**Hand-over after the visit to the vacuum furnace builder**

They need a Roots vacuum booster pump: two lobed rotors timed by gears and driven by an electric motor. It stands between a furnace chamber and a backing pump and raises that pump's speed. Their present pumping takes too long per batch. Expect 200 a year.

**Performance**
- Swept volume at least 1,200 L/s on a 50 Hz supply.
- 40 mbar between outlet and inlet, continuously, day and night.
- 0.05 Pa at the inlet with their backing pump running.
- Dry air, nitrogen and argon only. No paint or zinc in the gas path.

**Site**
- Room at 5 to 40 °C. Cooling water is available at up to 4 bar.
- 380 V, 50 Hz. The feeder allows a motor of up to 15 kW. Their cabinet starts the booster only after the backing pump has lowered the pressure, and holds the overload relay.
- Space without pipes and hoses: 1,900 long, 700 wide, 700 mm high.
- The hoist and floor allow 850 kg with motor.

**What it must fit**
- Chamber pipe from above: stainless, 256 x 3 mm, ISO-F 250 joint.
- Backing pipe: stainless, 206 x 3 mm, ISO-F 200 joint. It comes from below in one hall and from the side in the other, and they want one pump for both.
- An open steel frame with four M16 studs on a rectangle of 642 x 500 mm.

**Service**
- The pumping chamber must open for washing with solvent while both pipes stay connected.
- Operators check the oil by eye every day, from outside.

**Price**
They compare us with established suppliers. We need a factory cost of no more than 9,000 euros, motor included.

---

## What 1,200 L/s and 40 mbar ask for

At 40 mbar the gas power is pressure difference times swept flow. At 1,200 L/s that is 4.8 kW, so the feeder's 15 kW is enough. The other loads are 1 bar from outside on every wall, rotors that run hotter than the casing, and the weight of an overhung motor.

Rotors 260 mm across and 503.2 long sweep 2 x (53,100 - 24,300 mm²) x 503.2 mm = 29 L a turn: the tip circle less the lobe's section, for two rotors. At 2,930 rpm that is 1,416 L/s. The gas then takes 4,000 Pa x 1.416 m³/s = 5.7 kW. A 7.5 kW motor would leave 1.8 kW for gears, oil, seals and pressure peaks, so we take 11 kW. Its rated torque, 36 N·m, is the load case for the drive.

## Fitting the pump into 1,900 x 700 x 700

| Choice | Taken | Alternative | Why it loses |
|---|---|---|---|
| Rotor axes | side by side | one above the other | adds the 168 mm centre distance to a height of 617: 785 mm |
| Speed | two-pole, 2,930 rpm | four-pole, 1,465 rpm | 1,200 L/s needs 49 L a turn, rotors 853 long and a pump of 2,064 mm |
| Rotor shape | 260 across | 320 across | 1,200 L/s needs only 282 mm of length, less than the 335 mm inlet flange |
| Motor mounting | flange motor on a lantern | foot motor on a base plate | a plate of 1,700 x 600 x 25 steel weighs 200 kg; the pump would pass 850 kg |
| Keeping air out | standard motor, shaft seal | canned motor | a special motor at 200 a year works against the price |

Gas enters at the top and leaves at the bottom or side. The casing has both ISO-F 200 ports, and a blank closes the unused one. It is also the washing opening. As the cabinet controls the start, we fit no bypass valve.

## Lobes that never touch

Each rotor is one piece with its shafts. The tips clear the casing by 0.3 mm and the lobes clear each other by 0.4. Helical gears of module 3 with 54 teeth, on the same 168 mm centres, keep the rotors a quarter turn apart. Their backlash is 0.1 mm, well inside the lobe gap.

Timing needs adjustment. The driven gear is therefore a rim on a hub, held by five M8 screws in 11 mm holes. The 1.5 mm of play at 45.5 mm radius gives 1.9 degrees each way. Five screw places on 54 teeth lie a fifth of a tooth (1.33 degrees) apart, so one always falls within reach.

## Room for hot rotors

Double-row ball bearings at the gear end locate the rotors. Roller bearings at the motor end let them grow. Seal sleeve and throw ring together are 50 mm wide, equal to the depth of the bearing shoulder, so a shim beside them sets the fixed end gap directly: 0.15 mm. The free end has 0.65 mm. Over the 553 mm from locating bearing to free lobe end this allows 0.65 / (553 x 11.2e-6) = 105 K between rotors and casing.

## Oil beside a vacuum

The oil sumps at both ends are under vacuum. Splash discs dip 11 mm into the oil at mid-glass. Throw rings fling oil off the shafts, and two piston rings per shaft end restrict the way to the chamber.

Only the drive shaft reaches the air. Two FKM lip seals with oil between them run on a hardened 55 mm sleeve. They sit in a carrier that comes out through the lantern. A clear oiler shows when a lip leaks.

A copper coil cools the gear oil. It is one unbroken tube whose legs leave through the cover's floor, so no water joint lies inside.

## Pieces at 200 a year

The cost aim decides the main materials: cast iron for the large pieces instead of stainless steel, and one bearing plate for both ends. Stainless steel is kept for the inlet ring and the flanges that are welded to the customer's pipes.

| Pieces | Material | Process and what it asks |
|---|---|---|
| Casing, feet | cast iron | sand casting, five-axis milling; draft, cores, stock on faces |
| Bearing plates, covers, lantern | cast iron | sand casting, machining; plate seats open to one side |
| Rotors | ductile iron | casting, turning, profile milling, grinding between centres |
| Timing gears | 42CrMo4 | turning, hobbing, then nitriding, which distorts little |
| Track sleeve | 42CrMo4 | turning, hardening, grinding |
| Hubs, seal sleeves, throw rings, seal carrier | C45 | turning; ground fits where they locate |
| Bearing retainers, side blank | S235 | turning, drilling |
| Inlet ring, counter flanges | stainless 304 | cut from plate, turned, drilled |
| Splash discs; end washers | DC01; C45 | laser cutting |
| Cooling coil | copper | tube bending; radii of two diameters or more |

We buy the motor, jaw coupling, bearings, lock nut, piston rings, seals, sight glasses, connectors, fasteners and the stopper for washing, which is still to be drawn.

## Order of assembly

1. Screw the feet to the casing on a surface plate; slide in the rotors.
2. Fit sleeves and piston rings, then the dowelled plates.
3. Fit throw rings, gauged shims and bearings. Tighten the lock nut, then fit the retainers.
4. Fit hubs and gears. Set the timing with feelers between the lobes and clamp the rim.
5. Shrink on the track sleeve; fit the coil in its cover, both covers and the seal carrier.
6. Fit lantern, coupling and motor, then port plates and fittings. Fill and leak-test.

## Check against the brief

| Target | Verdict |
|---|---|
| 1,200 L/s swept | met: 1,416 L/s |
| Shorter pumping per batch | not shown; to be worked out once the buyer gives the chamber's volume and the backing pump's speed |
| 40 mbar, continuous, at 5 to 40 °C | gas power met, 5.7 of 11 kW; temperatures to be tested, also with argon, which compression heats most |
| 0.05 Pa with backing pump | to be tested |
| Gas path without paint or zinc | met: paint is outside only; brass fittings reach the oil sumps, not the gas ducts |
| 1,900 x 700 x 700 mm | met: 1,714 x 593 x 617 over screws and lifting eyes |
| 850 kg | met: 765 kg |
| 380 V, up to 15 kW | met: 11 kW |
| Water at 4 bar | tube met: 0.4 MPa x 4 / 1 = 1.6 MPa, of about 40 allowed in soft copper; hoses clipped on its plain ends to be tested |
| Pipes and studs | met: ISO-F 250 and 200, weld sockets, 19 mm holes on 642 x 500 |
| Washing with pipes connected | opening met through the blanked port; with the backing pipe below, solvent must be kept from running into it. Each pump therefore needs a solvent-proof expanding stopper for the bottom port, not in the model yet, set through the open side port and taken out once the solvent is drawn off. Slack, it is to be 190 mm across and 40 high, and so passes the side port's 200 mm bore. Its handle is to reach 350 mm from its middle and the side port's face lies at 284, so the blank cannot go on while the stopper is in |
| Oil visible from outside | met: a glass on each sump and a clear seal oiler |
| 9,000 euros | not costed, which must be done before release; served by cast iron, the shared plate, the standard motor and hobbed teeth |

The outside pressure is harmless. The gear cover's 12 mm end wall, taken as a plain clamped plate 264 mm wide, sees 0.1 x 264² / (2 x 12²) = 24 MPa, against a tensile strength of 150 MPa in even grade GJL-150.

Weak spots, which stay open:
- The lifting eye at the motor end takes an estimated 650 kg. An M16 eye, good for 700, would have only 50 to spare, so both eyes are M20, good for 1,200 kg upright. Sloping legs lower that limit: the pump must hang from a spreader with upright legs, which the buyer has yet to confirm.
- The sumps breathe only through the piston rings and have no equalising line, so they pump down slowly. A line with an oil-mist trap must be added, unless a worked pump-down time shows it needless.
- The coil has only about 0.015 m² in the oil, and the sump at the motor end has no coil. Cooling must be proved at 40 °C, after a heat balance of both sumps; if that falls short, a longer coil and a second one are due.
- Without a bypass, the pump depends on the plant's start interlock; we must ask at what pressure it lets the booster start.
- With the backing pipe at the side, the blank is underneath and is reached through the frame, where the buyer must grant room. The side port's bore also lies 14 mm below the duct's floor, so solvent runs into that pipe: the port needs a sill or its own stopper.

design.py (build123d, millimetres) builds the pieces and their assembly, and ends with product, the parts list, where each made piece names the folder of its shop programs. Part 1 of 2:

FILE: design.py
"""Roots vacuum booster that sweeps 1,400 L/s: two lobed rotors timed by gears, driven by an 11 kW flange motor."""
from math import acos, cos, degrees, pi, radians, sin, sqrt, tan

from build123d import *


DRAFT = 1
SLOPE = tan(radians(DRAFT))
BREAK = 0.5  # x 45 degrees, on the cut edges that a hand meets
AXIS_Z, CENTRES = 343, 168
HALF_C = CENTRES / 2
AXES = [(-HALF_C, 0), (HALF_C, 0)]

# Casing
CASING_L, SHELL_R, FLANGE_R, FLANGE_T = 504, 151, 181, 28
FACE_X = CASING_L / 2
RIBS, RIB_PITCH, RIB_R, RIB_TIP, RIB_ROOT = 5, 75, 186, 10, 14
EYE_X, EYE_Z = 226, 203  # slung from a spreader with upright legs, the M20 eye at the motor end takes 650 of its 1,200 kg
HOOD_W, HOOD, GALLERY = 160, [(246, 182), (100, 206)], [(200, 168), (100, 184)]  # roof over the inlet
EARTH = Vector(FACE_X - FLANGE_T / 2, HALF_C + FLANGE_R - 3, 0)  # bare flat for the earth screw
INLET_Z, OUTLET_Z, OUTLET_T, SIDE_Y, SIDE_Z = 217, -268, 32, -284, -148
DUCT_W, DUCT_FRONT, DUCT_Z = 299, -260, -266
DUCT_BACK, DUCT_WALL, DUCT_FLOOR, THROAT_W = 146, 18, -234, 156
PAD_R, PAD_W, PAD_ANGLE, PAD_X, FOOT_SCREW_X = 187, 84, 45, 160, 209
SADDLE_X = 2 * RIB_PITCH - 4
ISO250 = {"od": 335, "circle": 310, "recess": 261, "bore": 250, "ring": 275}  # ISO-F 250, 12 x M10
ISO200 = {"od": 285, "circle": 260, "recess": 213, "bore": 200, "ring": 225}  # ISO-F 200, 12 x M10
PORT_SCREWS, PORT_START, RECESS_H, SPIGOT_H, SPIGOT_PLAY = 12, 15, 4.5, 4, 0.3
PORTS = [(Plane.XY.offset(INLET_Z), ISO250),
         (Plane((0, SIDE_Y, SIDE_Z), (1, 0, 0), (0, -1, 0)), ISO200),
         (Plane((0, 0, OUTLET_Z), (1, 0, 0), (0, 0, -1)), ISO200)]
BLANK_T, BLANK_DISH_D, BLANK_DISH_H, INLET_RING_T, INLET_FLANGE_T, RIM_CHAMFER = 16, 218, 1.5, 15, 19, 1.5
SIDE_BLANK = (ISO200, BLANK_T, 0, BLANK_DISH_D, BLANK_DISH_H)
INLET_RING = (ISO250, INLET_RING_T, ISO250["bore"], ISO250["recess"], RECESS_H)
INLET_FLANGE = (ISO250, INLET_FLANGE_T, ISO250["bore"], 256.5, 8)  # weld socket for a 256 x 3 pipe
OUTLET_FLANGE = (ISO200, BLANK_T, ISO200["bore"], 206.5, 8)  # weld socket for a 206 x 3 pipe
CORD, GROOVE_W, GROOVE_H, GROOVE_R = 5, 6.6, 3.8, 147  # O-rings
TAPS = {6: (16, 20), 8: (15, 19), 10: (20, 24), 12: (24, 29), 16: (32, 38), 20: (35, 42)}  # depths of thread and drill

# Rotors and their running gaps
ROTOR_D, TIP_GAP, LOBE_GAP, LOBE_CORE_D = 260, 0.3, 0.4, 64
FIXED_GAP, FREE_GAP = 0.15, 0.65  # the free end has room for rotors 105 K warmer than the casing
BORE_D = ROTOR_D + 2 * TIP_GAP
ROTOR_L = CASING_L - FIXED_GAP - FREE_GAP
BEARING_BORE, K5 = 55, 0.01  # journals lie in the middle of ISO k5
HUB_BORE, SNUG, SLIP = 50, 0.01, 0.03  # play under the gears, and under other pieces
SLEEVE_SEAT_D, JOURNAL_D, HUB_SEAT_D, CENTRE_D = 56, BEARING_BORE + K5, HUB_BORE - SNUG, 21

# Bearing plates
PLATE_T, PLATE_R, PLATE_FLOOR, SUMP_R, BOSS_D, WEB_T = 85, 180.5, 24, 135, 144, 16
SEAL_BORE, SEAL_L, CHAMBER_D, SHOULDER, DRAIN_AT = 72, 30, 90, 50, 40
BEARING_D, BEARING_W = 100, 33.3  # 3211 and NU5211
SEAL_MOUTH, BEARING_MOUTH = SEAL_BORE + 4, BEARING_D + 2
RETAINER_D, RETAINER_T, RETAINER_NOSE, RETAINER_CIRCLE = 140, 9, 2, 122
RETAINER = [(BEARING_D - 0.3, 0), (BEARING_D - 0.3, RETAINER_NOSE), (RETAINER_D, RETAINER_NOSE), (RETAINER_D, RETAINER_T)]
SCREW_R, PLATE_SCREW_SINK, DOWEL_D, DOWEL_L = 164, 13, 12, 40  # the dowels guide a plate before it meets the piston rings
DOWEL_TIGHT, DOWEL_SLIP = DOWEL_D - 0.03, DOWEL_D + 0.03  # holes in the plates; in casing and covers
PLATE_EYE = (0, PLATE_R, 38)  # M12 for a lifting eye
PLUG_D, PLUG_PITCH, PLUG_SEAT_D, DRAIN_SEAT = 16, 1.5, 24, 174  # DIN 908 M16 x 1.5
DRAIN_DEPTHS = (16, DRAIN_SEAT - CHAMBER_D / 2 + 3)
DRAIN_MOUTH_D = PLUG_SEAT_D + 3  # at the rim's full radius; it breaks the seat's edge all round

# Pieces on the shafts
SLEEVE_D, SLEEVE_L = 71.4, 36
RING_AT, RING_W, RING_GROOVE_W, RING_GROOVE_D = (7, 14), 2.5, 2.6, 65.4  # the rings creep along their bore as a rotor grows
THROW_D, THROW_T, ABUTMENT_D = 86, 4, 66
THROW_LIP = [(THROW_D, 1), (THROW_D - 6, THROW_T), (ABUTMENT_D, THROW_T)]
THROW_L = SHOULDER - SLEEVE_L  # a shim of 0.1 to 0.25 on it, gauged before the ball bearing goes on, gives the fixed gap
HUB_AT = SHOULDER + BEARING_W
HUB_D, HUB_NECK, HUB_FACE, GEAR_FACE, HUB_L, HUB_CIRCLE, HUB_TAPS = 110, 17, 31, 45, 49, 91, (17, 21)
# The driven gear is a rim that turns 1.9 degrees each way under its screws; its five places on the hub are a fifth of a tooth apart
PILOT_D, RIM_RECESS_D, RIM_HOLE = 72, HUB_D + 2, 11
SHAFT_END = HUB_AT + HUB_L - 2
KEY_W, KEY_H, KEY_L, KEY_SINK, KEYWAY_TO = 14, 9, 36, 5.5, 28.8  # DIN 6885
KEY_AT = HUB_AT + 24
MODULE, TEETH, PRESSURE_ANGLE, BACKLASH = 3, 54, 20, 0.05  # ISO 1328 grade 6; the backlash comes off each gear
HELIX = degrees(acos(MODULE * TEETH / CENTRES))
GEAR_D, TEETH_END = CENTRES + 2 * MODULE, GEAR_FACE - 4  # the splash disc overlaps the other gear and runs clear of it
WASHER_D, WASHER_BORE, WASHER_T, DISC_D, DISC_T = 66, 16.5, 12, 212, 2
DISC_BORE, DISC_HOLES, DISC_HOLE_D, DISC_CIRCLE = PILOT_D + 0.3, 12, 14, 184

# Oil covers
COVER_FLANGE_R, COVER_FLANGE_T, COVER_R, COVER_WALL, COVER_GRIP = 179.5, 20, 148, 12, 7
GEAR_COVER_L, DRIVE_COVER_L, DRIVE_COVER_WALL, FINS, FIN_PITCH, FIN_T, FIN_H = 157, 109, 16, 9, 28, 8, 11
WALL_SEAT, FILL_AT, COIL_AT, GLAND_SEAT_D = 144, 55, 108, 38
WATER_D, WATER_PITCH = 20.955, 1.814  # ISO 228 G1/2
GLASS_AT, GLASS_D, GLASS_PITCH, GLASS_BOSS_D = (112, -95), 33.249, 2.309, 60  # ISO 228 G1
GLASS_SEAT = GEAR_COVER_L + FIN_H + 1
COIL_D, COIL_WALL, COIL_Y, COIL_KNEE, COIL_RUN, COIL_BACK = 10, 1, -121, 20, 34, 45
NUT_AT, HOSE_AT, HOSE_L = 13, 57, 26  # from the cover's floor outward
COIL_R, COIL_LEG = CENTRES / 6, WALL_SEAT + HOSE_AT + HOSE_L + COIL_Y - COIL_KNEE

# Drive cover's nose, measured from its joint face
NOSE_D, NOSE_PLAY, NOSE_FROM, NOSE_STEP, NOSE_TO, OILER_AT, OILER_D, OILER_SEAT_D = 124, 0.1, 74, 91, 134, 97, 12, 20
NOSE_BORES = [(88, NOSE_FROM, NOSE_STEP), (92, NOSE_STEP, NOSE_TO)]  # stepped, so that no O-ring crosses the oilway
LEAD_IN, LEAD_IN_ANGLE = 1.5, 30
LEAD_IN_L = LEAD_IN / tan(radians(LEAD_IN_ANGLE))
OILER_DEPTHS = (14, WALL_SEAT - 44)

# Seal carrier, measured from the underside of its flange
CARRIER_L, CARRIER_LAND, CARRIER_FLANGE_D, CARRIER_FLANGE_T, CARRIER_CIRCLE, OIL_HOLE_D, OIL_HOLE_AT = 58, 15, 122, 11, 108, 6, -22
CARRIER_TIP_D, CARRIER_D = NOSE_BORES[0][0] - NOSE_PLAY, NOSE_BORES[1][0] - SLIP
CARRIER_CORD, CARRIER_GROOVE_W, CARRIER_GROOVES = 3, 4, [(83.4, -52), (87.4, -8)]
LIP_SEAL_W, LIP_SEATS, CARRIER_BORE = 8, [(72, -38), (80, -1)], 60  # DIN 3760 seats, each with a lead-in of 18 degrees

# Drive shaft, measured from the lobes
LOCK_D, LOCK_PITCH, LOCK_RELIEF_D, LOCK_END, NECK_D = 55, 2, 52, HUB_AT + 19, 51  # DIN 981 M55 x 2
TRACK_D, TRACK_BORE, TRACK_TIGHT, TRACK_AT, TRACK_L, TRACK_LEAD = 55, 45, 0.03, 178, 56, 4  # ISO 6194-1 lead-in
TRACK_CORD, TRACK_GROOVE_D, TRACK_GROOVE_W, TRACK_GROOVE_AT = 2, 42, 3, TRACK_AT + 5
TRACK_MOUTH_L, TRACK_MOUTH_ANGLE, TRACK_MOUTH_R = 3, 18, 0.5  # ISO 3601-2 lead-in with rounded edges
TRACK_MOUTH_D = TRACK_BORE + 2 * TRACK_MOUTH_L * tan(radians(TRACK_MOUTH_ANGLE))
TRACK_SEAT_D = TRACK_BORE + TRACK_TIGHT

# Lantern and motor: IEC 160 B5
LANTERN_L, LANTERN_R, LANTERN_RIB_R, LANTERN_RIB_W, LANTERN_FLANGE_T = 250, 137, 145, 48, 24
LANTERN_BORE, LANTERN_MOUTH, LANTERN_FLOOR, LANTERN_CIRCLE, LANTERN_HUB_D, LANTERN_HUB_H = 254, 232, 14, 200, 156, 36
LANTERN_REGISTER = [(NOSE_D + 2, 0), (NOSE_D, 1), (NOSE_D, LANTERN_HUB_H + 4)]  # the seal carrier comes out through it
SLOT_L, SLOT_W, SLOT_AT = 42, 12, (24, 212)
SLOTS = [Plane(Rot(0, 0, 22.5 + 45 * k) * Pos(LANTERN_R, 0, SLOT_AT[k % 2]) * Plane.YZ.location) for k in range(8)]
MOTOR_FLANGE_D, MOTOR_FLANGE_T, MOTOR_SPIGOT_D, MOTOR_RECESS_H, MOTOR_CIRCLE = 350, 13, 250, 6, 300
MOTOR_RECESS_D = MOTOR_SPIGOT_D + 0.08
MOTOR_REGISTER = [(MOTOR_RECESS_D + 2, 0), (MOTOR_RECESS_D, -1), (MOTOR_RECESS_D, -MOTOR_RECESS_H)]
MOTOR_SHAFT_D, MOTOR_SHAFT_L, MOTOR_L, FRAME_R, MOTOR_FIN_R, COWL_R, COWL_AT = 42, 110, 500, 124, 148, 155, 320
BOX_AT, BOX_L, BOX_W, BOX_FLOOR, BOX_TOP, ENTRY_Y, ENTRY_PITCH = 135, 134, 156, 166, 217, 194, 44
COUPLING_D, COUPLING_L, COUPLING_GAP = 95, 50, 26  # jaw coupling, size 42
DRIVE_KEY_W, DRIVE_KEY_H, DRIVE_KEY_L, DRIVE_KEY_SINK, MOTOR_KEY_L = 12, 8, 40, 5, 90  # DIN 6885
MOTOR_AT = DRIVE_COVER_L + LANTERN_L
DRIVE_END, COUPLING_SEAT_D = FREE_GAP + PLATE_T + MOTOR_AT - MOTOR_SHAFT_L - COUPLING_GAP, MOTOR_SHAFT_D - SLIP

# Feet, measured from the line of their anchor studs
ANCHOR_X, ANCHOR_Y, ANCHOR_HOLE, ANCHOR_SEAT, ANCHOR_SEAT_D = 321, 250, 19, 20, 36
FOOT_L, FOOT_FRONT, FOOT_PARTING, FOOT_BACK, TOE_H, RAIL_H, RELIEF_L, RELIEF_H = 694, -35, 6.5, 68, 22, 36, 350, 3
POCKET_W, POCKET_FLOOR, POCKET_BACK, FOOT_BROW, FOOT_GRIP, FOOT_HOLE, FOOT_SPOT_D = 69, 20, 54, 23, 30, 22, 34

UP = (Align.CENTER, Align.CENTER, Align.MIN)
DOWN = (Align.CENTER, Align.CENTER, Align.MAX)
CUT = Mode.SUBTRACT


def polar(r, angle, about=(0, 0)):
    return about[0] + r * cos(radians(angle)), about[1] + r * sin(radians(angle))


def circle_of(d, count, start=0):
    return [polar(d / 2, start + k * 360 / count) for k in range(count)]


def quartered(*points):
    return [(sx * x, sy * y) for x, y in points for sx in (1, -1) for sy in (1, -1)]


COVER_SCREWS = quartered(polar(SCREW_R, 25, AXES[1]), polar(SCREW_R, 58, AXES[1]), (55, SCREW_R))
PLATE_SCREWS = quartered(polar(SCREW_R, 75, AXES[1]))
DOWELS = [polar(SCREW_R, 8, AXES[1]), polar(SCREW_R, 172, AXES[0])]  # above the middle, to fit one way up
JACK_SCREWS = quartered(polar(SCREW_R, 41, AXES[1]))  # M8, to lift a cover off its dowels
RETAINER_SCREWS = circle_of(RETAINER_CIRCLE, 4, 45)
PLATE_JACKS = [(way * (HALF_C + SCREW_R), 0) for way in (1, -1)]  # M10, to lift a plate off its dowels
HUB_SCREWS = circle_of(HUB_CIRCLE, 5, 36)
CARRIER_SCREWS, CARRIER_JACKS = circle_of(CARRIER_CIRCLE, 4, 45), circle_of(CARRIER_CIRCLE, 2)
OIL_HOLES = circle_of(CARRIER_TIP_D, 4)
LANTERN_SCREWS, LANTERN_JACKS = circle_of(LANTERN_CIRCLE, 6), circle_of(LANTERN_CIRCLE, 3, 90)
MOTOR_SCREWS = circle_of(MOTOR_CIRCLE, 4, 45)
LID_SCREWS = quartered((BOX_W / 2 - 9, BOX_L / 2 - 9))
TERMINALS, TERMINAL_H = {"U": (40, -30), "V": (40, 0), "W": (40, 30), "PE": (-10, 44)}, 18
PAD = polar(PAD_R, 180 + PAD_ANGLE, AXES[0])
PAD_TOP, PAD_LOW = polar(PAD_W / 2, 90 + PAD_ANGLE, PAD), polar(PAD_W / 2, PAD_ANGLE - 90, PAD)
PAD_WAY = Vector(0, *polar(1, 180 + PAD_ANGLE))
FOOT_SEAT, FOOT_RIDGE, FOOT_HEEL = [(y + ANCHOR_Y, z + AXIS_Z) for y, z in (PAD, PAD_TOP, PAD_LOW)]
FOOT_SIDE = [polar(FOOT_BROW, 180 + PAD_ANGLE, FOOT_RIDGE), (FOOT_FRONT, 0), (FOOT_BACK, 0), FOOT_HEEL, FOOT_RIDGE]


def facing(at, way):
    return Plane(at, z_dir=way).location


def turned(profile):
    """A solid of revolution about z, from (diameter, z) corners."""
    with BuildPart(mode=Mode.PRIVATE) as p:
        with BuildSketch(Plane.XZ):
            Polygon(*[(d / 2, z) for d, z in profile], align=None)
        revolve(axis=Axis.Z)
    return p.part


def tapped(d, pitch, thread=None, depth=None):
    """A tapped hole over its core drill, from z = 0 down."""
    thread, depth = (thread, depth) if thread else TAPS[d]
    core = round(d - pitch, 1)
    return turned([(0, 0), (0, -depth - 0.3 * core), (core, -depth), (core, -thread), (d, -thread), (d, 0)])


def ring(bore, outside, width):
    return turned([(bore, 0), (outside, 0), (outside, width), (bore, width)])


def rims(part, *planes):
    """The outer edges of the faces that lie in these planes."""
    faces = [f for f in part.faces().filter_by(GeomType.PLANE) for plane in planes
             if abs(f.normal_at().dot(plane.z_dir)) > 0.9999 and abs(plane.to_local_coords(f.center()).Z) < 0.01]
    return ShapeList(e for f in faces for e in f.outer_wire().edges())


def key_seat(shaft_d, sink, at):
    return Plane((shaft_d / 2 - sink, 0, at), (0, 0, 1), (1, 0, 0))


def gable(roof):
    """An upright outline along the casing, from the right half of its roof."""
    half = [(roof[0][0], 0), *roof]
    with BuildSketch(Plane.XZ, mode=Mode.PRIVATE) as s:
        Polygon(*half, *[(-x, z) for x, z in half[::-1]], align=None)
    return s.sketch


def casing_body(stock=0):
    """The outside of the casing, drafted both ways from y = 0, with stock on its machined faces."""
    end = FACE_X + 2 * stock
    crest = [(-FACE_X + FLANGE_T, FLANGE_R), (-FACE_X + FLANGE_T + 2, SHELL_R)]
    for k in range(RIBS):
        x = (k - RIBS // 2) * RIB_PITCH
        crest += [(x - RIB_ROOT / 2, SHELL_R), (x - RIB_TIP / 2, RIB_R), (x + RIB_TIP / 2, RIB_R), (x + RIB_ROOT / 2, SHELL_R)]
    crest += [(-x, r) for x, r in crest[1::-1]]
    with BuildSketch(Plane((0, HALF_C, 0), (1, 0, 0), (0, -1, SLOPE)), mode=Mode.PRIVATE) as wall:
        Polygon((-end, 0), (end, 0), (end, FLANGE_R), *crest[::-1], (-end, FLANGE_R), align=None)
        fillet([v for v in wall.vertices() if abs(v.X) < FACE_X - 1], 4.5)
    with BuildSketch(Plane.XZ, mode=Mode.PRIVATE) as duct:
        with Locations((0, DUCT_Z)):
            Rectangle(DUCT_W, SIDE_Z + DUCT_W / 2 - DUCT_Z, align=(Align.CENTER, Align.MIN))
        fillet(duct.vertices().group_by(Axis.Y)[-1], DUCT_W / 2 - 1)
        fillet(duct.vertices().group_by(Axis.Y)[0], 24)
    bead_y, bead_z = PLATE_SCREWS[0]
    with BuildPart(mode=Mode.PRIVATE) as bead:  # behind the upper plate screws
        add(turned([(0, -bead_y - 16), (30, -bead_y - 16), (37, 0), (30, bead_y + 16), (0, bead_y + 16)]))
        fillet([e for e in bead.edges().filter_by(GeomType.CIRCLE) if abs(e.center().Z) > 1], 10)
    with BuildPart(mode=Mode.PRIVATE) as saddles:  # the feet bear on these
        half = [polar(45, 25, PAD_TOP), *[polar(stock, 180 + a, at) for a, at in ((25, PAD_TOP), (0, PAD_LOW))]]
        keel = (0, PAD_LOW[1] - 4)
        with BuildSketch(Plane.XZ):
            with Locations((-FACE_X, 0), (FACE_X, 0)):
                Rectangle(2 * (FACE_X - SADDLE_X), 3 * FLANGE_R)
        extrude(amount=-SIDE_Y, both=True, taper=DRAFT)
        with BuildSketch(Plane.YZ):
            Polygon(*half, keel, *[(-y, z) for y, z in half[::-1]], align=None)
        extrude(amount=end, both=True, mode=Mode.INTERSECT)
    with BuildPart(mode=Mode.PRIVATE) as p:
        revolve(wall.sketch.face(), Axis((0, HALF_C, 0), (-1, 0, 0)), 180 - 2 * DRAFT)
        roof = extrude(wall.sketch.face(), HALF_C + 5, dir=(0, -1, SLOPE), mode=Mode.PRIVATE)
        add([roof, roof.mirror(Plane.XY)])
        Box(2 * end, CENTRES, SHELL_R)
        split(bisect_by=Plane.ZX)
        mirror(about=Plane.XZ)
        with BuildSketch(Plane.YZ.offset(-2 * RIB_PITCH), Plane.YZ.offset(2 * RIB_PITCH)):  # the outer ribs end in the saddles
            Polygon(half[-1], keel, (-half[-1][0], half[-1][1]), (0, -AXIS_Z), align=None)
        extrude(amount=RIB_ROOT, both=True, mode=CUT)
        with Locations((0, 0, INLET_Z + 2 * stock)):  # inlet neck
            Cylinder(ISO250["od"] / 2, INLET_Z / 2, align=DOWN)
        extrude(gable(HOOD), HOOD_W / 2, both=True, taper=DRAFT)
        with Locations((-EYE_X, 0, EYE_Z + stock), (EYE_X, 0, EYE_Z + stock)):
            Cylinder(21, EYE_Z / 2, align=DOWN)
        with Locations(*[facing((x, 0, bead_z), (0, 1, 0)) for x in (FLANGE_T - FACE_X, FACE_X - FLANGE_T)]):
            add(bead.part)
        extrude(duct.sketch.face(), -DUCT_FRONT, taper=DRAFT)
        back = extrude(-duct.sketch.face(), DUCT_BACK, taper=DRAFT, mode=Mode.PRIVATE)
        add(back.fillet(14, back.edges().group_by(Axis.Y)[-1]))
        with BuildSketch(Plane.YZ):  # ledge between the duct and the outer ribs
            Polygon(half[0], polar(8, 25, PAD_TOP), polar(12, 90, PAD_LOW), (-HALF_C, -SHELL_R), align=None)
        extrude(amount=2 * RIB_PITCH + 2, both=True)
        for (plane, port), proud in zip(PORTS[1:], (stock, 2 * stock)):
            with Locations(plane.offset(-OUTLET_T)):
                Cone(port["od"] / 2 + OUTLET_T * SLOPE, port["od"] / 2 - proud * SLOPE, OUTLET_T + proud, align=UP)
        add(saddles.part)
    return p.part


def gas_passages():
    """The cored ways from the three ports to the throats; the wall wraps each rotor for over half a turn."""
    inside = DUCT_W - 2 * DUCT_WALL
    with BuildPart(mode=Mode.PRIVATE) as gallery:
        extrude(gable(GALLERY), HOOD_W / 2 - DUCT_WALL, both=True)
        fillet(gallery.edges(), 12)
    with BuildPart(mode=Mode.PRIVATE) as p:
        with Locations((0, (DUCT_FRONT + DUCT_BACK) / 2, DUCT_FLOOR)):
            Box(inside, DUCT_BACK - DUCT_FRONT - 2 * DUCT_WALL, 118, align=UP)
        fillet(p.edges(), 12)
        for (plane, port), depth in zip(PORTS, (100, 130, 60)):  # the side port ends short of the bottom port's screw holes
            with Locations(plane):
                Cylinder(port["bore"] / 2, depth, align=DOWN)
        with BuildSketch(Plane.YZ):
            SlotCenterToCenter(CENTRES, 2 * SHELL_R - 4)
        extrude(amount=FACE_X, both=True, mode=CUT)
        with BuildSketch():
            Circle(ISO250["bore"] / 2)
            Rectangle(inside, THROAT_W, mode=Mode.INTERSECT)
        extrude(amount=SHELL_R, both=True)
        add(gallery.part)
    return p.part


def make_casing():
    with BuildPart() as p:
        add(casing_body())
        ends = [Plane.YZ.offset(way * FACE_X) for way in (1, -1)]
        pads = [Plane(Rot(0, 0, a) * facing((0, *PAD), PAD_WAY)) for a in (0, 180)]
        chamfer(rims(p.part, *ends, *pads, Plane.XY.offset(EYE_Z), *[plane for plane, _ in PORTS]), BREAK)
        add(gas_passages(), mode=CUT)
        with Locations(Plane.YZ), Locations(*AXES):
            Cylinder(BORE_D / 2, CASING_L, mode=CUT)
        for plane, port in PORTS:
            with Locations(plane):
                Cylinder(port["recess"] / 2, RECESS_H, align=DOWN, mode=CUT)
                with Locations((0, 0, -RECESS_H)):
                    Cone(port["bore"] / 2, port["bore"] / 2 + BREAK, BREAK, align=DOWN, mode=CUT)
                with PolarLocations(port["circle"] / 2, PORT_SCREWS, PORT_START):
                    add(tapped(10, 1.5), mode=CUT)
        for turn in (Rot(0, 0, 0), Rot(0, 0, 180)):
            with Locations(turn * Plane.YZ.offset(FACE_X).location):
                with Locations(*COVER_SCREWS, *PLATE_SCREWS):
                    add(tapped(12, 1.75), mode=CUT)
                with Locations(*DOWELS):
                    Cylinder(DOWEL_SLIP / 2, DOWEL_L / 2 + 2, align=DOWN, mode=CUT)
            with Locations(*[turn * facing((x, *PAD), PAD_WAY) for x in (-FOOT_SCREW_X, FOOT_SCREW_X)]):
                add(tapped(20, 2.5), mode=CUT)
            with Locations(turn * Pos(EYE_X, 0, EYE_Z)):
                add(tapped(20, 2.5), mode=CUT)
        with Locations(facing(EARTH, (0, 1, 0))):
            Box(80, 80, 5, align=UP, mode=CUT)
            add(tapped(8, 1.25), mode=CUT)
    return p.part


def foot_body(side):
    """The solid foot with this outline from the side, drafted both ways from its ridge."""
    half = [(FOOT_L / 2, -10), (FOOT_L / 2, TOE_H), (FACE_X + 26, TOE_H), (FACE_X + 1, 110), (FACE_X + 1, 260), (PAD_X, 260), (PAD_X, RAIL_H)]
    with BuildPart(mode=Mode.PRIVATE) as p:
        with BuildSketch(Plane.XZ.offset(-FOOT_PARTING)) as front:
            Polygon(*half, *[(-x, z) for x, z in half[::-1]], align=None)
            for corner, radius in ((1, 6), (2, 18), (3, 280), (6, 18)):
                fillet([v for v in front.vertices() if (Vector(abs(v.X), v.Y) - Vector(half[corner])).length < 0.1], radius)
        extrude(amount=FOOT_BACK, both=True, taper=DRAFT)
        with BuildSketch(Plane.YZ):
            Polygon(*side, align=None)
        extrude(amount=FOOT_L, both=True, mode=Mode.INTERSECT)
        face = p.faces().filter_by(lambda f: f.normal_at().Y < -0.9).sort_by(SortBy.AREA)[-1]
        fillet([e for e in face.edges() if e.center().Z > 1], 3)
    return p.part


def foot_pocket():
    ceiling = Plane(Vector(0, *FOOT_SEAT) + PAD_WAY * (FOOT_GRIP + 2), z_dir=PAD_WAY)
    with BuildPart(mode=Mode.PRIVATE) as p:
        with BuildSketch(Plane.ZX.offset(-POCKET_BACK)):
            with Locations((POCKET_FLOOR, 0)):
                Rectangle(AXIS_Z, POCKET_W, align=(Align.MIN, Align.CENTER))
        extrude(amount=2 * POCKET_BACK, taper=2 * DRAFT)
        split(bisect_by=ceiling)
        fillet([e for e in p.edges() if e.center().Y > FOOT_FRONT], 5)
    return p.part


def make_foot():
    with BuildPart() as p:
        add(foot_body(FOOT_SIDE))
        with Locations((-FOOT_SCREW_X, 0), (FOOT_SCREW_X, 0)):
            add(foot_pocket(), mode=CUT)
        chamfer(rims(p.part, Plane.XY, Plane((0, *FOOT_SEAT), z_dir=PAD_WAY)), BREAK)
        Box(RELIEF_L, 3 * FOOT_BACK, RELIEF_H, align=UP, mode=CUT)
        chamfer(rims(p.part, Plane.XY.offset(RELIEF_H)).filter_by(Axis.X), BREAK)
        with Locations((-ANCHOR_X, 0, ANCHOR_SEAT), (ANCHOR_X, 0, ANCHOR_SEAT)):
            Hole(ANCHOR_HOLE / 2, TOE_H)
            Cylinder(ANCHOR_SEAT_D / 2, 5, align=UP, mode=CUT)
        with Locations(*[facing(Vector(x, *FOOT_SEAT) + PAD_WAY * FOOT_GRIP, PAD_WAY) for x in (-FOOT_SCREW_X, FOOT_SCREW_X)]):
            Hole(FOOT_HOLE / 2, FOOT_GRIP + 1)
            Cylinder(FOOT_SPOT_D / 2, 5, align=UP, mode=CUT)
    return p.part


def port_plate_section(port, thickness, bore, step_d, step_h):
    """A plate on an ISO-F port: spigot and O-ring groove below, a step above."""
    od, spigot, c = port["od"], port["recess"] - SPIGOT_PLAY, RIM_CHAMFER
    inner, outer = port["ring"] - GROOVE_W, port["ring"] + GROOVE_W
    floor, mouth = thickness - step_h, bore and bore + 2 * BREAK
    return [(bore, BREAK - SPIGOT_H), (mouth, -SPIGOT_H), (spigot - 2 * BREAK, -SPIGOT_H), (spigot, BREAK - SPIGOT_H), (spigot, 0),
            (inner, 0), (inner, GROOVE_H), (outer, GROOVE_H), (outer, 0),
            (od - 2 * c, 0), (od, c), (od, thickness - c), (od - 2 * c, thickness),
            (step_d + 2 * BREAK, thickness), (step_d, thickness - BREAK), (step_d, floor), (mouth, floor), (bore, floor - BREAK)]


def port_plate(port, *sizes):
    with BuildPart() as p:
        add(turned(port_plate_section(port, *sizes)))
        with PolarLocations(port["circle"] / 2, PORT_SCREWS, PORT_START):
            Hole(5.5)
    return p.part


def make_side_blank():
    return port_plate(*SIDE_BLANK)


def make_inlet_ring():
    return port_plate(*INLET_RING)


def make_inlet_flange():
    return port_plate(*INLET_FLANGE)


def make_outlet_flange():
    return port_plate(*OUTLET_FLANGE)


def plate_body(stock=0):
    """The bearing plate as cast: a rim, two bosses and a web round the oil pockets."""
    depth = PLATE_T - PLATE_FLOOR + 5
    with BuildPart(mode=Mode.PRIVATE) as pockets:
        with BuildSketch(Plane((0, 0, PLATE_FLOOR + depth), (1, 0, 0), (0, 0, -1))):
            SlotCenterToCenter(CENTRES, 2 * SUMP_R)
        extrude(amount=depth, taper=2 * DRAFT)
        with Locations((0, 0, PLATE_FLOOR)), Locations(*AXES):
            Cone(BOSS_D / 2 + 2 * SLOPE * depth, BOSS_D / 2, depth, align=UP, mode=CUT)
        with BuildSketch(Plane.XY.offset(PLATE_FLOOR)):
            Rectangle(CENTRES + 2 * PLATE_R, WEB_T)
        extrude(amount=depth, taper=2 * DRAFT, mode=CUT)
        fillet([e for e in pockets.edges() if e.center().Z < PLATE_T], 6)
    with BuildPart(mode=Mode.PRIVATE) as p:
        with BuildSketch(Plane.XY.offset(-stock)):
            SlotCenterToCenter(CENTRES, 2 * (PLATE_R + stock * SLOPE))
        extrude(amount=PLATE_T + 2 * stock, taper=DRAFT)
        add(pockets.part, mode=CUT)
    return p.part


def make_bearing_plate():
    with BuildPart() as p:
        add(plate_body())
        chamfer(rims(p.part, Plane.XY, Plane.XY.offset(PLATE_T)), BREAK)
        with Locations(*AXES):
            add(turned([(0, 0), (SEAL_MOUTH, 0), (SEAL_BORE, 2), (SEAL_BORE, SEAL_L), (CHAMBER_D, SEAL_L), (CHAMBER_D, SHOULDER),
                        (BEARING_D, SHOULDER), (BEARING_D, PLATE_T - 1), (BEARING_MOUTH, PLATE_T), (0, PLATE_T)]), mode=CUT)
        with BuildSketch(Plane.XY, Plane.XY.offset(PLATE_T - GROOVE_H)):
            SlotCenterToCenter(CENTRES, 2 * GROOVE_R + GROOVE_W)
            SlotCenterToCenter(CENTRES, 2 * GROOVE_R - GROOVE_W, mode=CUT)
        extrude(amount=GROOVE_H, mode=CUT)
        with Locations((0, 0, PLATE_T)):
            with Locations(*COVER_SCREWS):
                Hole(6.75)
            with Locations(*PLATE_SCREWS):
                CounterBoreHole(6.75, 10, PLATE_SCREW_SINK)
            with Locations(*DOWELS):
                Hole(DOWEL_TIGHT / 2)
            with Locations(*PLATE_JACKS):
                CounterBoreHole(5, 5.5, PLATE_T - PLATE_FLOOR)
            with Locations(*AXES), Locations(*RETAINER_SCREWS):
                add(tapped(8, 1.25), mode=CUT)
        with Locations(*[facing((x, -DRAIN_SEAT, DRAIN_AT), (0, -1, 0)) for x, _ in AXES]):  # drains sump and throw ring chamber
            add(tapped(PLUG_D, PLUG_PITCH, *DRAIN_DEPTHS), mode=CUT)
            with Locations((0, 0, PLATE_R - DRAIN_SEAT)):
                CounterSinkHole(PLUG_SEAT_D / 2, DRAIN_MOUTH_D / 2, PLATE_R - DRAIN_SEAT, 90)
        with Locations(facing(PLATE_EYE, (0, 1, 0))):
            add(tapped(12, 1.75), mode=CUT)
    return p.part


def cover_outside(length):
    with BuildPart(mode=Mode.PRIVATE) as p:
        for radius, height in ((COVER_FLANGE_R, COVER_FLANGE_T), (COVER_R, length)):
            with BuildSketch():
                SlotCenterToCenter(CENTRES, 2 * radius)
            extrude(amount=height, taper=DRAFT)
        fillet(p.edges().filter_by_position(Axis.Z, COVER_FLANGE_T - 0.1, COVER_FLANGE_T + 0.1), 3)
    return p.part


def cover_room(depth):
    with BuildPart(mode=Mode.PRIVATE) as p:
        with BuildSketch():
            SlotCenterToCenter(CENTRES, 2 * (COVER_R - COVER_WALL))
        extrude(amount=depth, taper=1.5 * DRAFT)
        fillet(p.edges().group_by(Axis.Z)[-1], 10)
    return p.part


def cover_holes(length):
    """What both oil covers have: holes for screws, dowels, fill plug and sight glass."""
    with BuildPart(mode=Mode.PRIVATE) as p:
        with Locations(*COVER_SCREWS):
            add(turned([(0, 0), (13.5, 0), (13.5, COVER_GRIP), (20, COVER_GRIP), (20, COVER_FLANGE_T), (0, COVER_FLANGE_T)]))
        with Locations(*DOWELS):
            Cylinder(DOWEL_SLIP / 2, COVER_FLANGE_T, align=UP)
        with Locations(*JACK_SCREWS):
            Cylinder(4, COVER_FLANGE_T, align=UP)
        for d, places in ((20, COVER_SCREWS), (DOWEL_SLIP, DOWELS), (8, JACK_SCREWS)):
            with Locations((0, 0, COVER_FLANGE_T)), Locations(*places):
                Cone(d / 2, d / 2 + BREAK, BREAK, align=DOWN)
        with Locations(facing((0, WALL_SEAT, FILL_AT), (0, 1, 0))):
            Cylinder(PLUG_D / 2, 2 * COVER_WALL)
            Cylinder(PLUG_SEAT_D / 2, 5, align=UP)
        with Locations((*GLASS_AT, length)):
            Cylinder(GLASS_D / 2, 28, align=DOWN)
    return p.part


def gear_cover_body():
    with BuildPart(mode=Mode.PRIVATE) as p:
        add(cover_outside(GEAR_COVER_L))
        fillet(p.edges().group_by(Axis.Z)[-1], 22)
        with BuildSketch(Plane.XY.offset(GEAR_COVER_L - 10)):
            for y in [(k - FINS // 2) * FIN_PITCH for k in range(FINS)]:
                with Locations((0, y)):
                    SlotCenterToCenter(CENTRES + 2 * sqrt((COVER_R - 16) ** 2 - y ** 2), FIN_T + 2)
        extrude(amount=FIN_H + 10, taper=4 * DRAFT)
        fillet(p.edges(Select.NEW) + p.edges().group_by(Axis.Z)[-1], 2.5)
        with Locations((*GLASS_AT, GLASS_SEAT)):
            Cone(GLASS_BOSS_D / 2 + 1, GLASS_BOSS_D / 2, FIN_H + 6, align=DOWN)
    return p.part


def make_gear_cover():
    with BuildPart() as p:
        add(gear_cover_body())
        chamfer(rims(p.part, Plane.XY, Plane.XY.offset(GLASS_SEAT)), BREAK)
        add(cover_room(GEAR_COVER_L - COVER_WALL), mode=CUT)
        add(cover_holes(GLASS_SEAT), mode=CUT)
        with Locations(*[facing((x, -WALL_SEAT, COIL_AT), (0, -1, 0)) for x, _ in AXES]):
            Hole(WATER_D / 2, COVER_WALL + 3)
            Cylinder(GLAND_SEAT_D / 2, 5, align=UP, mode=CUT)
    return p.part


def drive_cover_room():
    """The cored sump, less the seal boss, the oilway's rib and the screw bosses."""
    floor = DRIVE_COVER_L - DRIVE_COVER_WALL
    with BuildPart(mode=Mode.PRIVATE) as p:
        add(cover_room(floor))
        with Locations((-HALF_C, 0, floor)):
            Cone(NOSE_D / 2 - 1, NOSE_D / 2, floor - NOSE_FROM, align=DOWN, mode=CUT)
            with Locations(*LANTERN_SCREWS):
                Cone(14, 16, 22, align=DOWN, mode=CUT)
        fillet([e for wire in p.faces().sort_by(Axis.Z)[-1].inner_wires() for e in wire.edges()], 4)
        with Locations(facing((-HALF_C, 0, OILER_AT), (0, 1, 0))):
            Cylinder(15, COVER_R, align=UP, mode=CUT)
    return p.part


def make_drive_cover():
    with BuildPart() as p:
        add(cover_outside(DRIVE_COVER_L))
        add(drive_cover_room(), mode=CUT)
        with Locations((-HALF_C, 0, DRIVE_COVER_L)):
            Cylinder((NOSE_D - NOSE_PLAY) / 2, NOSE_TO - DRIVE_COVER_L, align=UP)
        chamfer(rims(p.part, *[Plane.XY.offset(z) for z in (0, DRIVE_COVER_L, NOSE_TO)]), BREAK)
        add(cover_holes(DRIVE_COVER_L), mode=CUT)
        with Locations(AXES[0]):
            for d, low, high in NOSE_BORES:
                add(turned([(0, low), (d, low), (d, high - LEAD_IN_L), (d + 2 * LEAD_IN, high), (0, high)]), mode=CUT)
        with Locations((-HALF_C, 0, NOSE_TO)), Locations(*CARRIER_SCREWS):
            add(tapped(6, 1), mode=CUT)
        with Locations((-HALF_C, 0, DRIVE_COVER_L)), Locations(*LANTERN_SCREWS):
            add(tapped(12, 1.75), mode=CUT)
        with Locations(facing((-HALF_C, WALL_SEAT, OILER_AT), (0, 1, 0))):
            add(tapped(OILER_D, PLUG_PITCH, *OILER_DEPTHS), mode=CUT)
            Cylinder(OILER_SEAT_D / 2, 5, align=UP, mode=CUT)
    return p.part


# The seal carrier from its tip outward
CARRIER_OUTSIDE = [(CARRIER_TIP_D - 2, -CARRIER_L), (CARRIER_TIP_D, 1 - CARRIER_L), (CARRIER_TIP_D, -CARRIER_LAND - 2), (CARRIER_D, -CARRIER_LAND),
                   (CARRIER_D, 0), (CARRIER_FLANGE_D, 0), (CARRIER_FLANGE_D, CARRIER_FLANGE_T)]
CARRIER_INSIDE = [(CARRIER_BORE, -CARRIER_L)]
for lip_d, lip_at in LIP_SEATS:
    CARRIER_INSIDE += [(CARRIER_INSIDE[-1][0], lip_at), (lip_d, lip_at), (lip_d, lip_at + LIP_SEAL_W + 1), (lip_d + 2, lip_at + LIP_SEAL_W + 4)]


def make_seal_carrier():
    """Takes both lip seals on the bench; oil runs round it and in between them."""
    with BuildPart() as p:
        add(turned(CARRIER_OUTSIDE + CARRIER_INSIDE[::-1]))
        for root, z in CARRIER_GROOVES:
            with Locations((0, 0, z - CARRIER_GROOVE_W / 2)):
                add(ring(root, CARRIER_FLANGE_D, CARRIER_GROOVE_W), mode=CUT)
        with Locations(*[facing((x, y, OIL_HOLE_AT), (x, y, 0)) for x, y in OIL_HOLES]):
            Hole(OIL_HOLE_D / 2, 10)
        with Locations(*CARRIER_SCREWS):
            Hole(3.3)
        with Locations(*CARRIER_JACKS):
            Hole(3)
    return p.part


def lantern_body(stock=0):
    neck = LANTERN_L - LANTERN_FLANGE_T
    with BuildPart(mode=Mode.PRIVATE) as p:
        with BuildSketch(Plane((0, 0, neck), (1, 0, 0), (0, 0, -1))):
            with PolarLocations(0, 4, angular_range=180):
                Rectangle(MOTOR_FLANGE_D, LANTERN_RIB_W + 2 * neck * SLOPE)
        extrude(amount=neck + stock, taper=DRAFT)
        with Locations((0, 0, neck)):
            Cone(LANTERN_RIB_R - stock * SLOPE, LANTERN_RIB_R + neck * SLOPE, neck + stock, rotation=(0, 0, 22.5), align=DOWN, mode=Mode.INTERSECT)
            Cone(LANTERN_R - stock * SLOPE, LANTERN_R + neck * SLOPE, neck + stock, align=DOWN)
            fillet(p.edges().filter_by_position(Axis.Z, 1, neck - 1), 3)
            Cone(MOTOR_FLANGE_D / 2 - LANTERN_FLANGE_T * SLOPE, MOTOR_FLANGE_D / 2 + stock * SLOPE, LANTERN_FLANGE_T + stock, align=UP)
            fillet(p.edges().filter_by_position(Axis.Z, neck - 0.1, neck + 0.1), 2.5)
            with Locations(*MOTOR_SCREWS):
                Cone(15, 19, 24, align=DOWN)
    return p.part


def lantern_room():
    """The cored room round the coupling."""
    top, floor = LANTERN_L - LANTERN_FLANGE_T, LANTERN_FLOOR + 2
    with BuildPart(mode=Mode.PRIVATE) as p:
        add(turned([(0, LANTERN_HUB_H), (LANTERN_HUB_D, LANTERN_HUB_H), (LANTERN_HUB_D, floor), (LANTERN_BORE, floor),
                    (LANTERN_BORE, top - 4), (LANTERN_MOUTH, top + 7), (LANTERN_MOUTH, LANTERN_L), (0, LANTERN_L)]))
        fillet(p.edges().filter_by(GeomType.CIRCLE).filter_by_position(Axis.Z, 0, LANTERN_HUB_H + 1), 6)
    return p.part


def make_lantern():
    with BuildPart() as p:
        add(lantern_body())
        chamfer(rims(p.part, Plane.XY, Plane.XY.offset(LANTERN_L)), BREAK)
        add(lantern_room(), mode=CUT)
        add(turned([(0, 0), *LANTERN_REGISTER, (0, LANTERN_HUB_H + 4)]), mode=CUT)
        with Locations((0, 0, LANTERN_FLOOR)), Locations(*LANTERN_SCREWS):
            Hole(6.75, LANTERN_FLOOR)
            Cylinder(10, 5, align=UP, mode=CUT)
        with Locations(*LANTERN_JACKS):
            Cylinder(4, LANTERN_HUB_H, align=UP, mode=CUT)
        with Locations((0, 0, LANTERN_L)):
            add(turned([(0, 0), *MOTOR_REGISTER, (0, -MOTOR_RECESS_H)]), mode=CUT)
            with Locations(*MOTOR_SCREWS):
                add(tapped(16, 2), mode=CUT)
        with BuildSketch(*SLOTS):  # vents between the ribs, at either end in turn
            SlotOverall(SLOT_L, SLOT_W)
        extrude(amount=18, both=True, mode=CUT)
        chamfer([e for f in p.faces().filter_by(GeomType.CONE) for mouth in f.inner_wires() for e in mouth.edges()], BREAK)
    return p.part


def lobe_outline(stock=0):
    """Two lobes: round tips and waists on the pitch circle, joined by involutes, each half a lobe gap under size."""
    tip = ROTOR_D / 2 - HALF_C + stock
    waist = ROTOR_D / 2 - HALF_C + LOBE_GAP - stock
    base = 2 * (tip + waist) / pi
    lean = degrees(acos(base / HALF_C))
    string = sqrt(HALF_C ** 2 - base ** 2) + tip
    flank = [polar(string - base * radians(a), a - lean + 90, polar(base, a - lean)) for a in range(0, 91, 6)]
    with BuildSketch(mode=Mode.PRIVATE) as s:
        with BuildLine():
            RadiusArc((HALF_C + tip, 0), flank[0], -tip)
            Spline(*flank)
            RadiusArc(flank[-1], (0, HALF_C - waist), waist)
            mirror(about=Plane.YZ)
            mirror(about=Plane.XZ)
        make_face()
    return s.sketch


# The shafts from the lobes outward: sleeve seat and journal, then a keyed seat, or lock nut thread, track seat and coupling seat
JOURNAL = [(SLEEVE_SEAT_D, 0), (SLEEVE_SEAT_D, SHOULDER - 2), (JOURNAL_D, SHOULDER - 1), (JOURNAL_D, HUB_AT - 2)]
SHAFT = [*JOURNAL, (JOURNAL_D - 2, HUB_AT - 1), (HUB_SEAT_D, HUB_AT - 1), (HUB_SEAT_D, SHAFT_END - 1), (HUB_SEAT_D - 2, SHAFT_END)]
LOCK_RELIEF = [(LOCK_RELIEF_D, HUB_AT - 2), (LOCK_RELIEF_D, HUB_AT + 2)]
DRIVE_SHAFT = [*JOURNAL, *LOCK_RELIEF, (LOCK_D, HUB_AT + 2), (LOCK_D, LOCK_END - 2), (NECK_D, LOCK_END), (NECK_D, TRACK_AT),
               (TRACK_SEAT_D, TRACK_AT), (TRACK_SEAT_D, TRACK_AT + TRACK_L), (COUPLING_SEAT_D, TRACK_AT + TRACK_L + 4),
               (COUPLING_SEAT_D, DRIVE_END - 1), (COUPLING_SEAT_D - 2, DRIVE_END)]
SHORT_END = (SHAFT, key_seat(HUB_BORE, KEY_SINK, KEY_AT), (KEY_W, KEY_H, KEY_L))
LONG_END = (DRIVE_SHAFT, key_seat(MOTOR_SHAFT_D, DRIVE_KEY_SINK, DRIVE_END - COUPLING_L / 2), (DRIVE_KEY_W, DRIVE_KEY_H, DRIVE_KEY_L))


def rotor_with(motor_end):
    """Hollow lobes, open at their ends so that they trap no air, in one piece with both shafts."""
    with BuildPart() as p:
        extrude(lobe_outline(), ROTOR_L / 2, both=True)
        with Locations(*AXES):
            Hole(LOBE_CORE_D / 2)
        for turn, (shaft, seat, key) in ((0, motor_end), (180, SHORT_END)):
            length = shaft[-1][1]
            with Locations(Rot(turn, 0, 0) * Pos(0, 0, ROTOR_L / 2)):
                add(turned([(0, 0), *shaft, (0, length)]))
                with Locations((0, 0, length)):
                    add(tapped(16, 2), mode=CUT)
                    Cone(CENTRE_D / 2 - 4, CENTRE_D / 2, 4, align=DOWN, mode=CUT)
                with Locations(seat):
                    add(make_key(*key), mode=CUT)
    return p.part


def make_drive_rotor():
    with BuildPart() as p:
        add(rotor_with(LONG_END))
        with Locations((0, 0, ROTOR_L / 2 + TRACK_GROOVE_AT)):  # for the O-ring under the track sleeve
            add(ring(TRACK_GROOVE_D, NECK_D, TRACK_GROOVE_W), mode=CUT)
    return p.part


def make_driven_rotor():
    return rotor_with(SHORT_END)


TRACK_INSIDE = [(TRACK_MOUTH_D, 0), (TRACK_BORE, TRACK_MOUTH_L), (TRACK_BORE, TRACK_L)]
TRACK_OUTSIDE = [(TRACK_D - TRACK_LEAD, TRACK_L), (TRACK_D, TRACK_L - TRACK_LEAD), (TRACK_D, 0)]


def track_section():
    with BuildSketch(mode=Mode.PRIVATE) as s:
        Polygon(*[(d / 2, z) for d, z in TRACK_INSIDE + TRACK_OUTSIDE], align=None)
        fillet([v for v in s.vertices() if v.X < NECK_D / 2 and v.Y < TRACK_L / 2], TRACK_MOUTH_R)
    return s.sketch


def make_track_sleeve():
    """The hardened track of the lip seals, shrunk on over an O-ring; a puller grips behind it."""
    with BuildPart() as p:
        with BuildSketch(Plane.XZ):
            add(track_section())
        revolve(axis=Axis.Z)
    return p.part


def make_seal_sleeve():
    with BuildPart() as p:
        add(ring(SLEEVE_SEAT_D + SLIP, SLEEVE_D, SLEEVE_L))
        chamfer(p.edges().filter_by(GeomType.CIRCLE), 1)
        with Locations(*[(0, 0, z - RING_GROOVE_W / 2) for z in RING_AT]):
            add(ring(RING_GROOVE_D, SEAL_BORE, RING_GROOVE_W), mode=CUT)
    return p.part


def make_throw_ring():
    bore = SLEEVE_SEAT_D + SLIP
    return turned([(bore, 0), (THROW_D, 0), *THROW_LIP, (ABUTMENT_D, THROW_L), (bore + 1, THROW_L), (bore, THROW_L - 0.5)])


def make_retainer():
    with BuildPart() as p:
        add(turned([(CHAMBER_D, 0), *RETAINER, (CHAMBER_D, RETAINER_T)]))
        with Locations(*RETAINER_SCREWS):
            Hole(4.5)
    return p.part


def hub_section(face):
    """Drive gear and hubs alike: a neck against the bearing, a flange up to face, and a pilot for the disc or gear rim."""
    bore, pilot = HUB_BORE, PILOT_D - SNUG
    return [(bore, 1), (bore + 2, 0), (ABUTMENT_D, 0), (ABUTMENT_D, HUB_NECK), (HUB_D, HUB_NECK), (HUB_D, face), (pilot, face),
            (pilot, HUB_L - 0.5), (pilot - 1, HUB_L), (bore + 2, HUB_L), (bore, HUB_L - 1)]


def make_hub(face=HUB_FACE):
    with BuildPart(mode=Mode.PRIVATE) as p:
        add(turned(hub_section(face)))
        Box(KEYWAY_TO, KEY_W, HUB_L, align=(Align.MIN, Align.CENTER, Align.MIN), mode=CUT)
        with Locations((0, 0, face)), Locations(*HUB_SCREWS):
            add(tapped(8, 1.25, *HUB_TAPS), mode=CUT)
    return p.part


def toothed_disc(hand):
    """The helical teeth of a timing gear; hand is 1 for right, -1 for left."""
    face = TEETH_END - HUB_NECK
    base = HALF_C / sqrt(1 + (tan(radians(PRESSURE_ANGLE)) / cos(radians(HELIX))) ** 2)
    radii = [HALF_C + k * MODULE for k in (-1.25, 0, 1)]
    involute = lambda r: tan(acos(base / r)) - acos(base / r)
    half = [degrees(pi / 2 / TEETH - BACKLASH / CENTRES + involute(HALF_C) - involute(r)) for r in radii]
    flanks = [[polar(r, 360 * k / TEETH + side * a) for r, a in zip(radii, half)][::-side] for k in range(TEETH) for side in (-1, 1)]
    with BuildSketch(Plane.XY.offset(HUB_NECK), mode=Mode.PRIVATE) as teeth:
        with BuildLine():
            for flank, following in zip(flanks, flanks[1:] + flanks[:1]):
                ThreePointArc(*flank)
                Line(flank[-1], following[0])
        make_face()
    twist = hand * degrees(face * tan(radians(HELIX)) / HALF_C)
    return Solid.extrude_linear_with_rotation(teeth.sketch.face(), (0, 0, HUB_NECK), (0, 0, face), twist)


def make_drive_gear():
    with BuildPart() as p:
        add(toothed_disc(1))
        Hole(HUB_D / 2 - 1)
        add(make_hub(GEAR_FACE))
    return p.part


RIM_INSIDE = [(RIM_RECESS_D, HUB_NECK), (RIM_RECESS_D, HUB_FACE), (PILOT_D + 2, HUB_FACE), (PILOT_D, HUB_FACE + 1),
              (PILOT_D, TEETH_END - 0.5), (PILOT_D + 1, TEETH_END)]


def make_driven_gear():
    with BuildPart() as p:
        add(toothed_disc(-1))
        add(turned([(0, HUB_NECK), *RIM_INSIDE, (0, TEETH_END)]), mode=CUT)
        with Locations(*HUB_SCREWS):
            Hole(RIM_HOLE / 2)
    return p.part


def make_splash_disc():
    with BuildPart() as p:
        add(ring(DISC_BORE, DISC_D, DISC_T))
        with Locations(*HUB_SCREWS):
            Hole(4.5)
        with PolarLocations(DISC_CIRCLE / 2, DISC_HOLES):
            Hole(DISC_HOLE_D / 2)
    return p.part


def make_end_washer():
    return ring(WASHER_BORE, WASHER_D, WASHER_T)

def make_cooling_coil():
    """A copper serpentine in the gear sump, 10 under the splash disc; its legs run out through the floor, so no water joint lies inside."""
    r, knee, far = COIL_R, -COIL_KNEE, -COIL_KNEE - COIL_RUN
    with BuildPart() as p:
        with BuildLine() as path:
            run = Line((-3 * r, knee - COIL_LEG, 0), (-3 * r, knee, 0))
            for bend_to, line_to in (((-3 * r, 0, knee), (-3 * r, 0, far)), ((-r, 0, far), (-r, 0, far + COIL_BACK)),
                                     ((r, 0, far + COIL_BACK), (r, 0, far)), ((3 * r, 0, far), (3 * r, 0, knee)),
                                     ((3 * r, knee, 0), (3 * r, knee - COIL_LEG, 0))):
                TangentArc(run @ 1, bend_to, tangent=run % 1)
                run = Line(bend_to, line_to)
        with BuildSketch(Plane((-3 * r, knee - COIL_LEG, 0), z_dir=(0, 1, 0))):
            Circle(COIL_D / 2)
            Circle(COIL_D / 2 - COIL_WALL, mode=CUT)
        sweep(path=path.wire())
    return p.part


# Bought parts
def hexagon(flats, height):
    with BuildPart(mode=Mode.PRIVATE) as p:
        with BuildSketch():
            RegularPolygon(flats / 2, 6, major_radius=False)
        extrude(amount=height)
    return p.part


def make_key(width, height, length):
    with BuildPart(mode=Mode.PRIVATE) as p:
        with BuildSketch():
            SlotOverall(length, width)
        extrude(amount=height)
    return p.part


def make_socket_screw(d, length, key, head_d, head_h):
    with BuildPart() as p:
        Cylinder(d / 2, length, align=DOWN)
        if head_h:
            Cylinder(head_d / 2, head_h, align=UP)
            chamfer(p.edges().sort_by(Axis.Z)[-1], head_h / 12)
        with Locations((0, 0, head_h)):
            add(hexagon(key, -0.55 * d), mode=CUT)
    return p.part


def make_hex_part(profile, flats, height, at=0, bore=0):
    """A screw, nut or fitting: a turned body with a hexagon."""
    with BuildPart() as p:
        with Locations((0, 0, at)):
            add(hexagon(flats, height))
            add(turned([(bore, 0), (flats, 0), (flats + 1.7 * height, height / 2), (flats, height), (bore, height)]), mode=Mode.INTERSECT)
        if profile:
            add(turned(profile))
    return p.part


def make_hex_screw(d, length, flats, height):
    return make_hex_part([(0, -length), (d, -length), (d, 0), (0, 0)], flats, height)


def make_diamond_dowel():
    """Its free half bears on two narrow lands, and so takes up the error in the dowels' distance."""
    with BuildPart() as p:
        with BuildSketch():
            Polygon((4, 0), (0, 9), (-4, 0), (0, -9), align=None)
            Circle(DOWEL_D / 2, mode=Mode.INTERSECT)
        extrude(amount=DOWEL_L / 2)
        Cylinder(DOWEL_D / 2, DOWEL_L / 2, align=DOWN)
    return p.part


def make_oval_ring():
    with BuildPart() as p:
        with BuildSketch(mode=Mode.PRIVATE) as path:
            SlotCenterToCenter(CENTRES, 2 * GROOVE_R)
        with BuildSketch(Plane(path.wire() @ 0, z_dir=path.wire() % 0)):
            Circle(CORD / 2)
        sweep(path=path.wire())
    return p.part


def make_piston_ring():
    with BuildPart() as p:
        add(ring(SEAL_BORE - 6, SEAL_BORE + 0.08, RING_W))
        Box(0.3, SEAL_BORE, RING_W, align=(Align.CENTER, Align.MIN, Align.MIN), mode=CUT)
    return p.part


def make_lip_seal(bore):
    """Open toward -z; both seals face the oil between them, which is at the air's pressure."""
    d = bore + 0.3
    return turned([(d - 4, 0), (d, 0), (d, LIP_SEAL_W), (TRACK_D + 2, LIP_SEAL_W), (TRACK_D + 2, 5), (TRACK_D - 0.4, 3), (TRACK_D - 0.4, 2), (TRACK_D + 2, 1),
                   (TRACK_D + 6, 1), (TRACK_D + 6, 6), (d - 4, 6)])


def make_lock_nut():
    with BuildPart() as p:
        add(turned([(LOCK_D, 0), (67, 0), (75, 2.5), (75, 14), (LOCK_D, 14)]))
        with PolarLocations(37.5, 4):
            Box(6, 7, 14, align=UP, mode=CUT)
    return p.part


def make_hose_clip():
    with BuildPart() as p:
        add(ring(18.8, 20.4, 9))
        with Locations((-13.5, 0, 4.5)):
            Box(8, 13, 10)
        with Locations(facing((-14, -6.5, 4.5), (0, -1, 0))):
            add(hexagon(7, 6))
    return p.part


def make_eye_bolt():
    with BuildPart() as p:
        add(turned([(0, -30), (20, -30), (20, 0), (40, 0), (40, 7), (24, 13), (0, 13)]))
        with Locations((0, 0, 35)):
            Torus(28, 8, rotation=(90, 0, 0))
    return p.part


def jaws(count, start, height):
    """Sectors of a sixteenth of a turn: the coupling's jaws and the spider's teeth."""
    with BuildPart(mode=Mode.PRIVATE) as p:
        with BuildSketch():
            for k in range(count):
                a = start + k * 360 / count
                Polygon(polar(10, a), polar(COUPLING_D, a), polar(COUPLING_D, a + 22.5), polar(10, a + 22.5), align=None)
            Circle(COUPLING_D / 2, mode=Mode.INTERSECT)
            Circle(29, mode=CUT)
        extrude(amount=height)
    return p.part
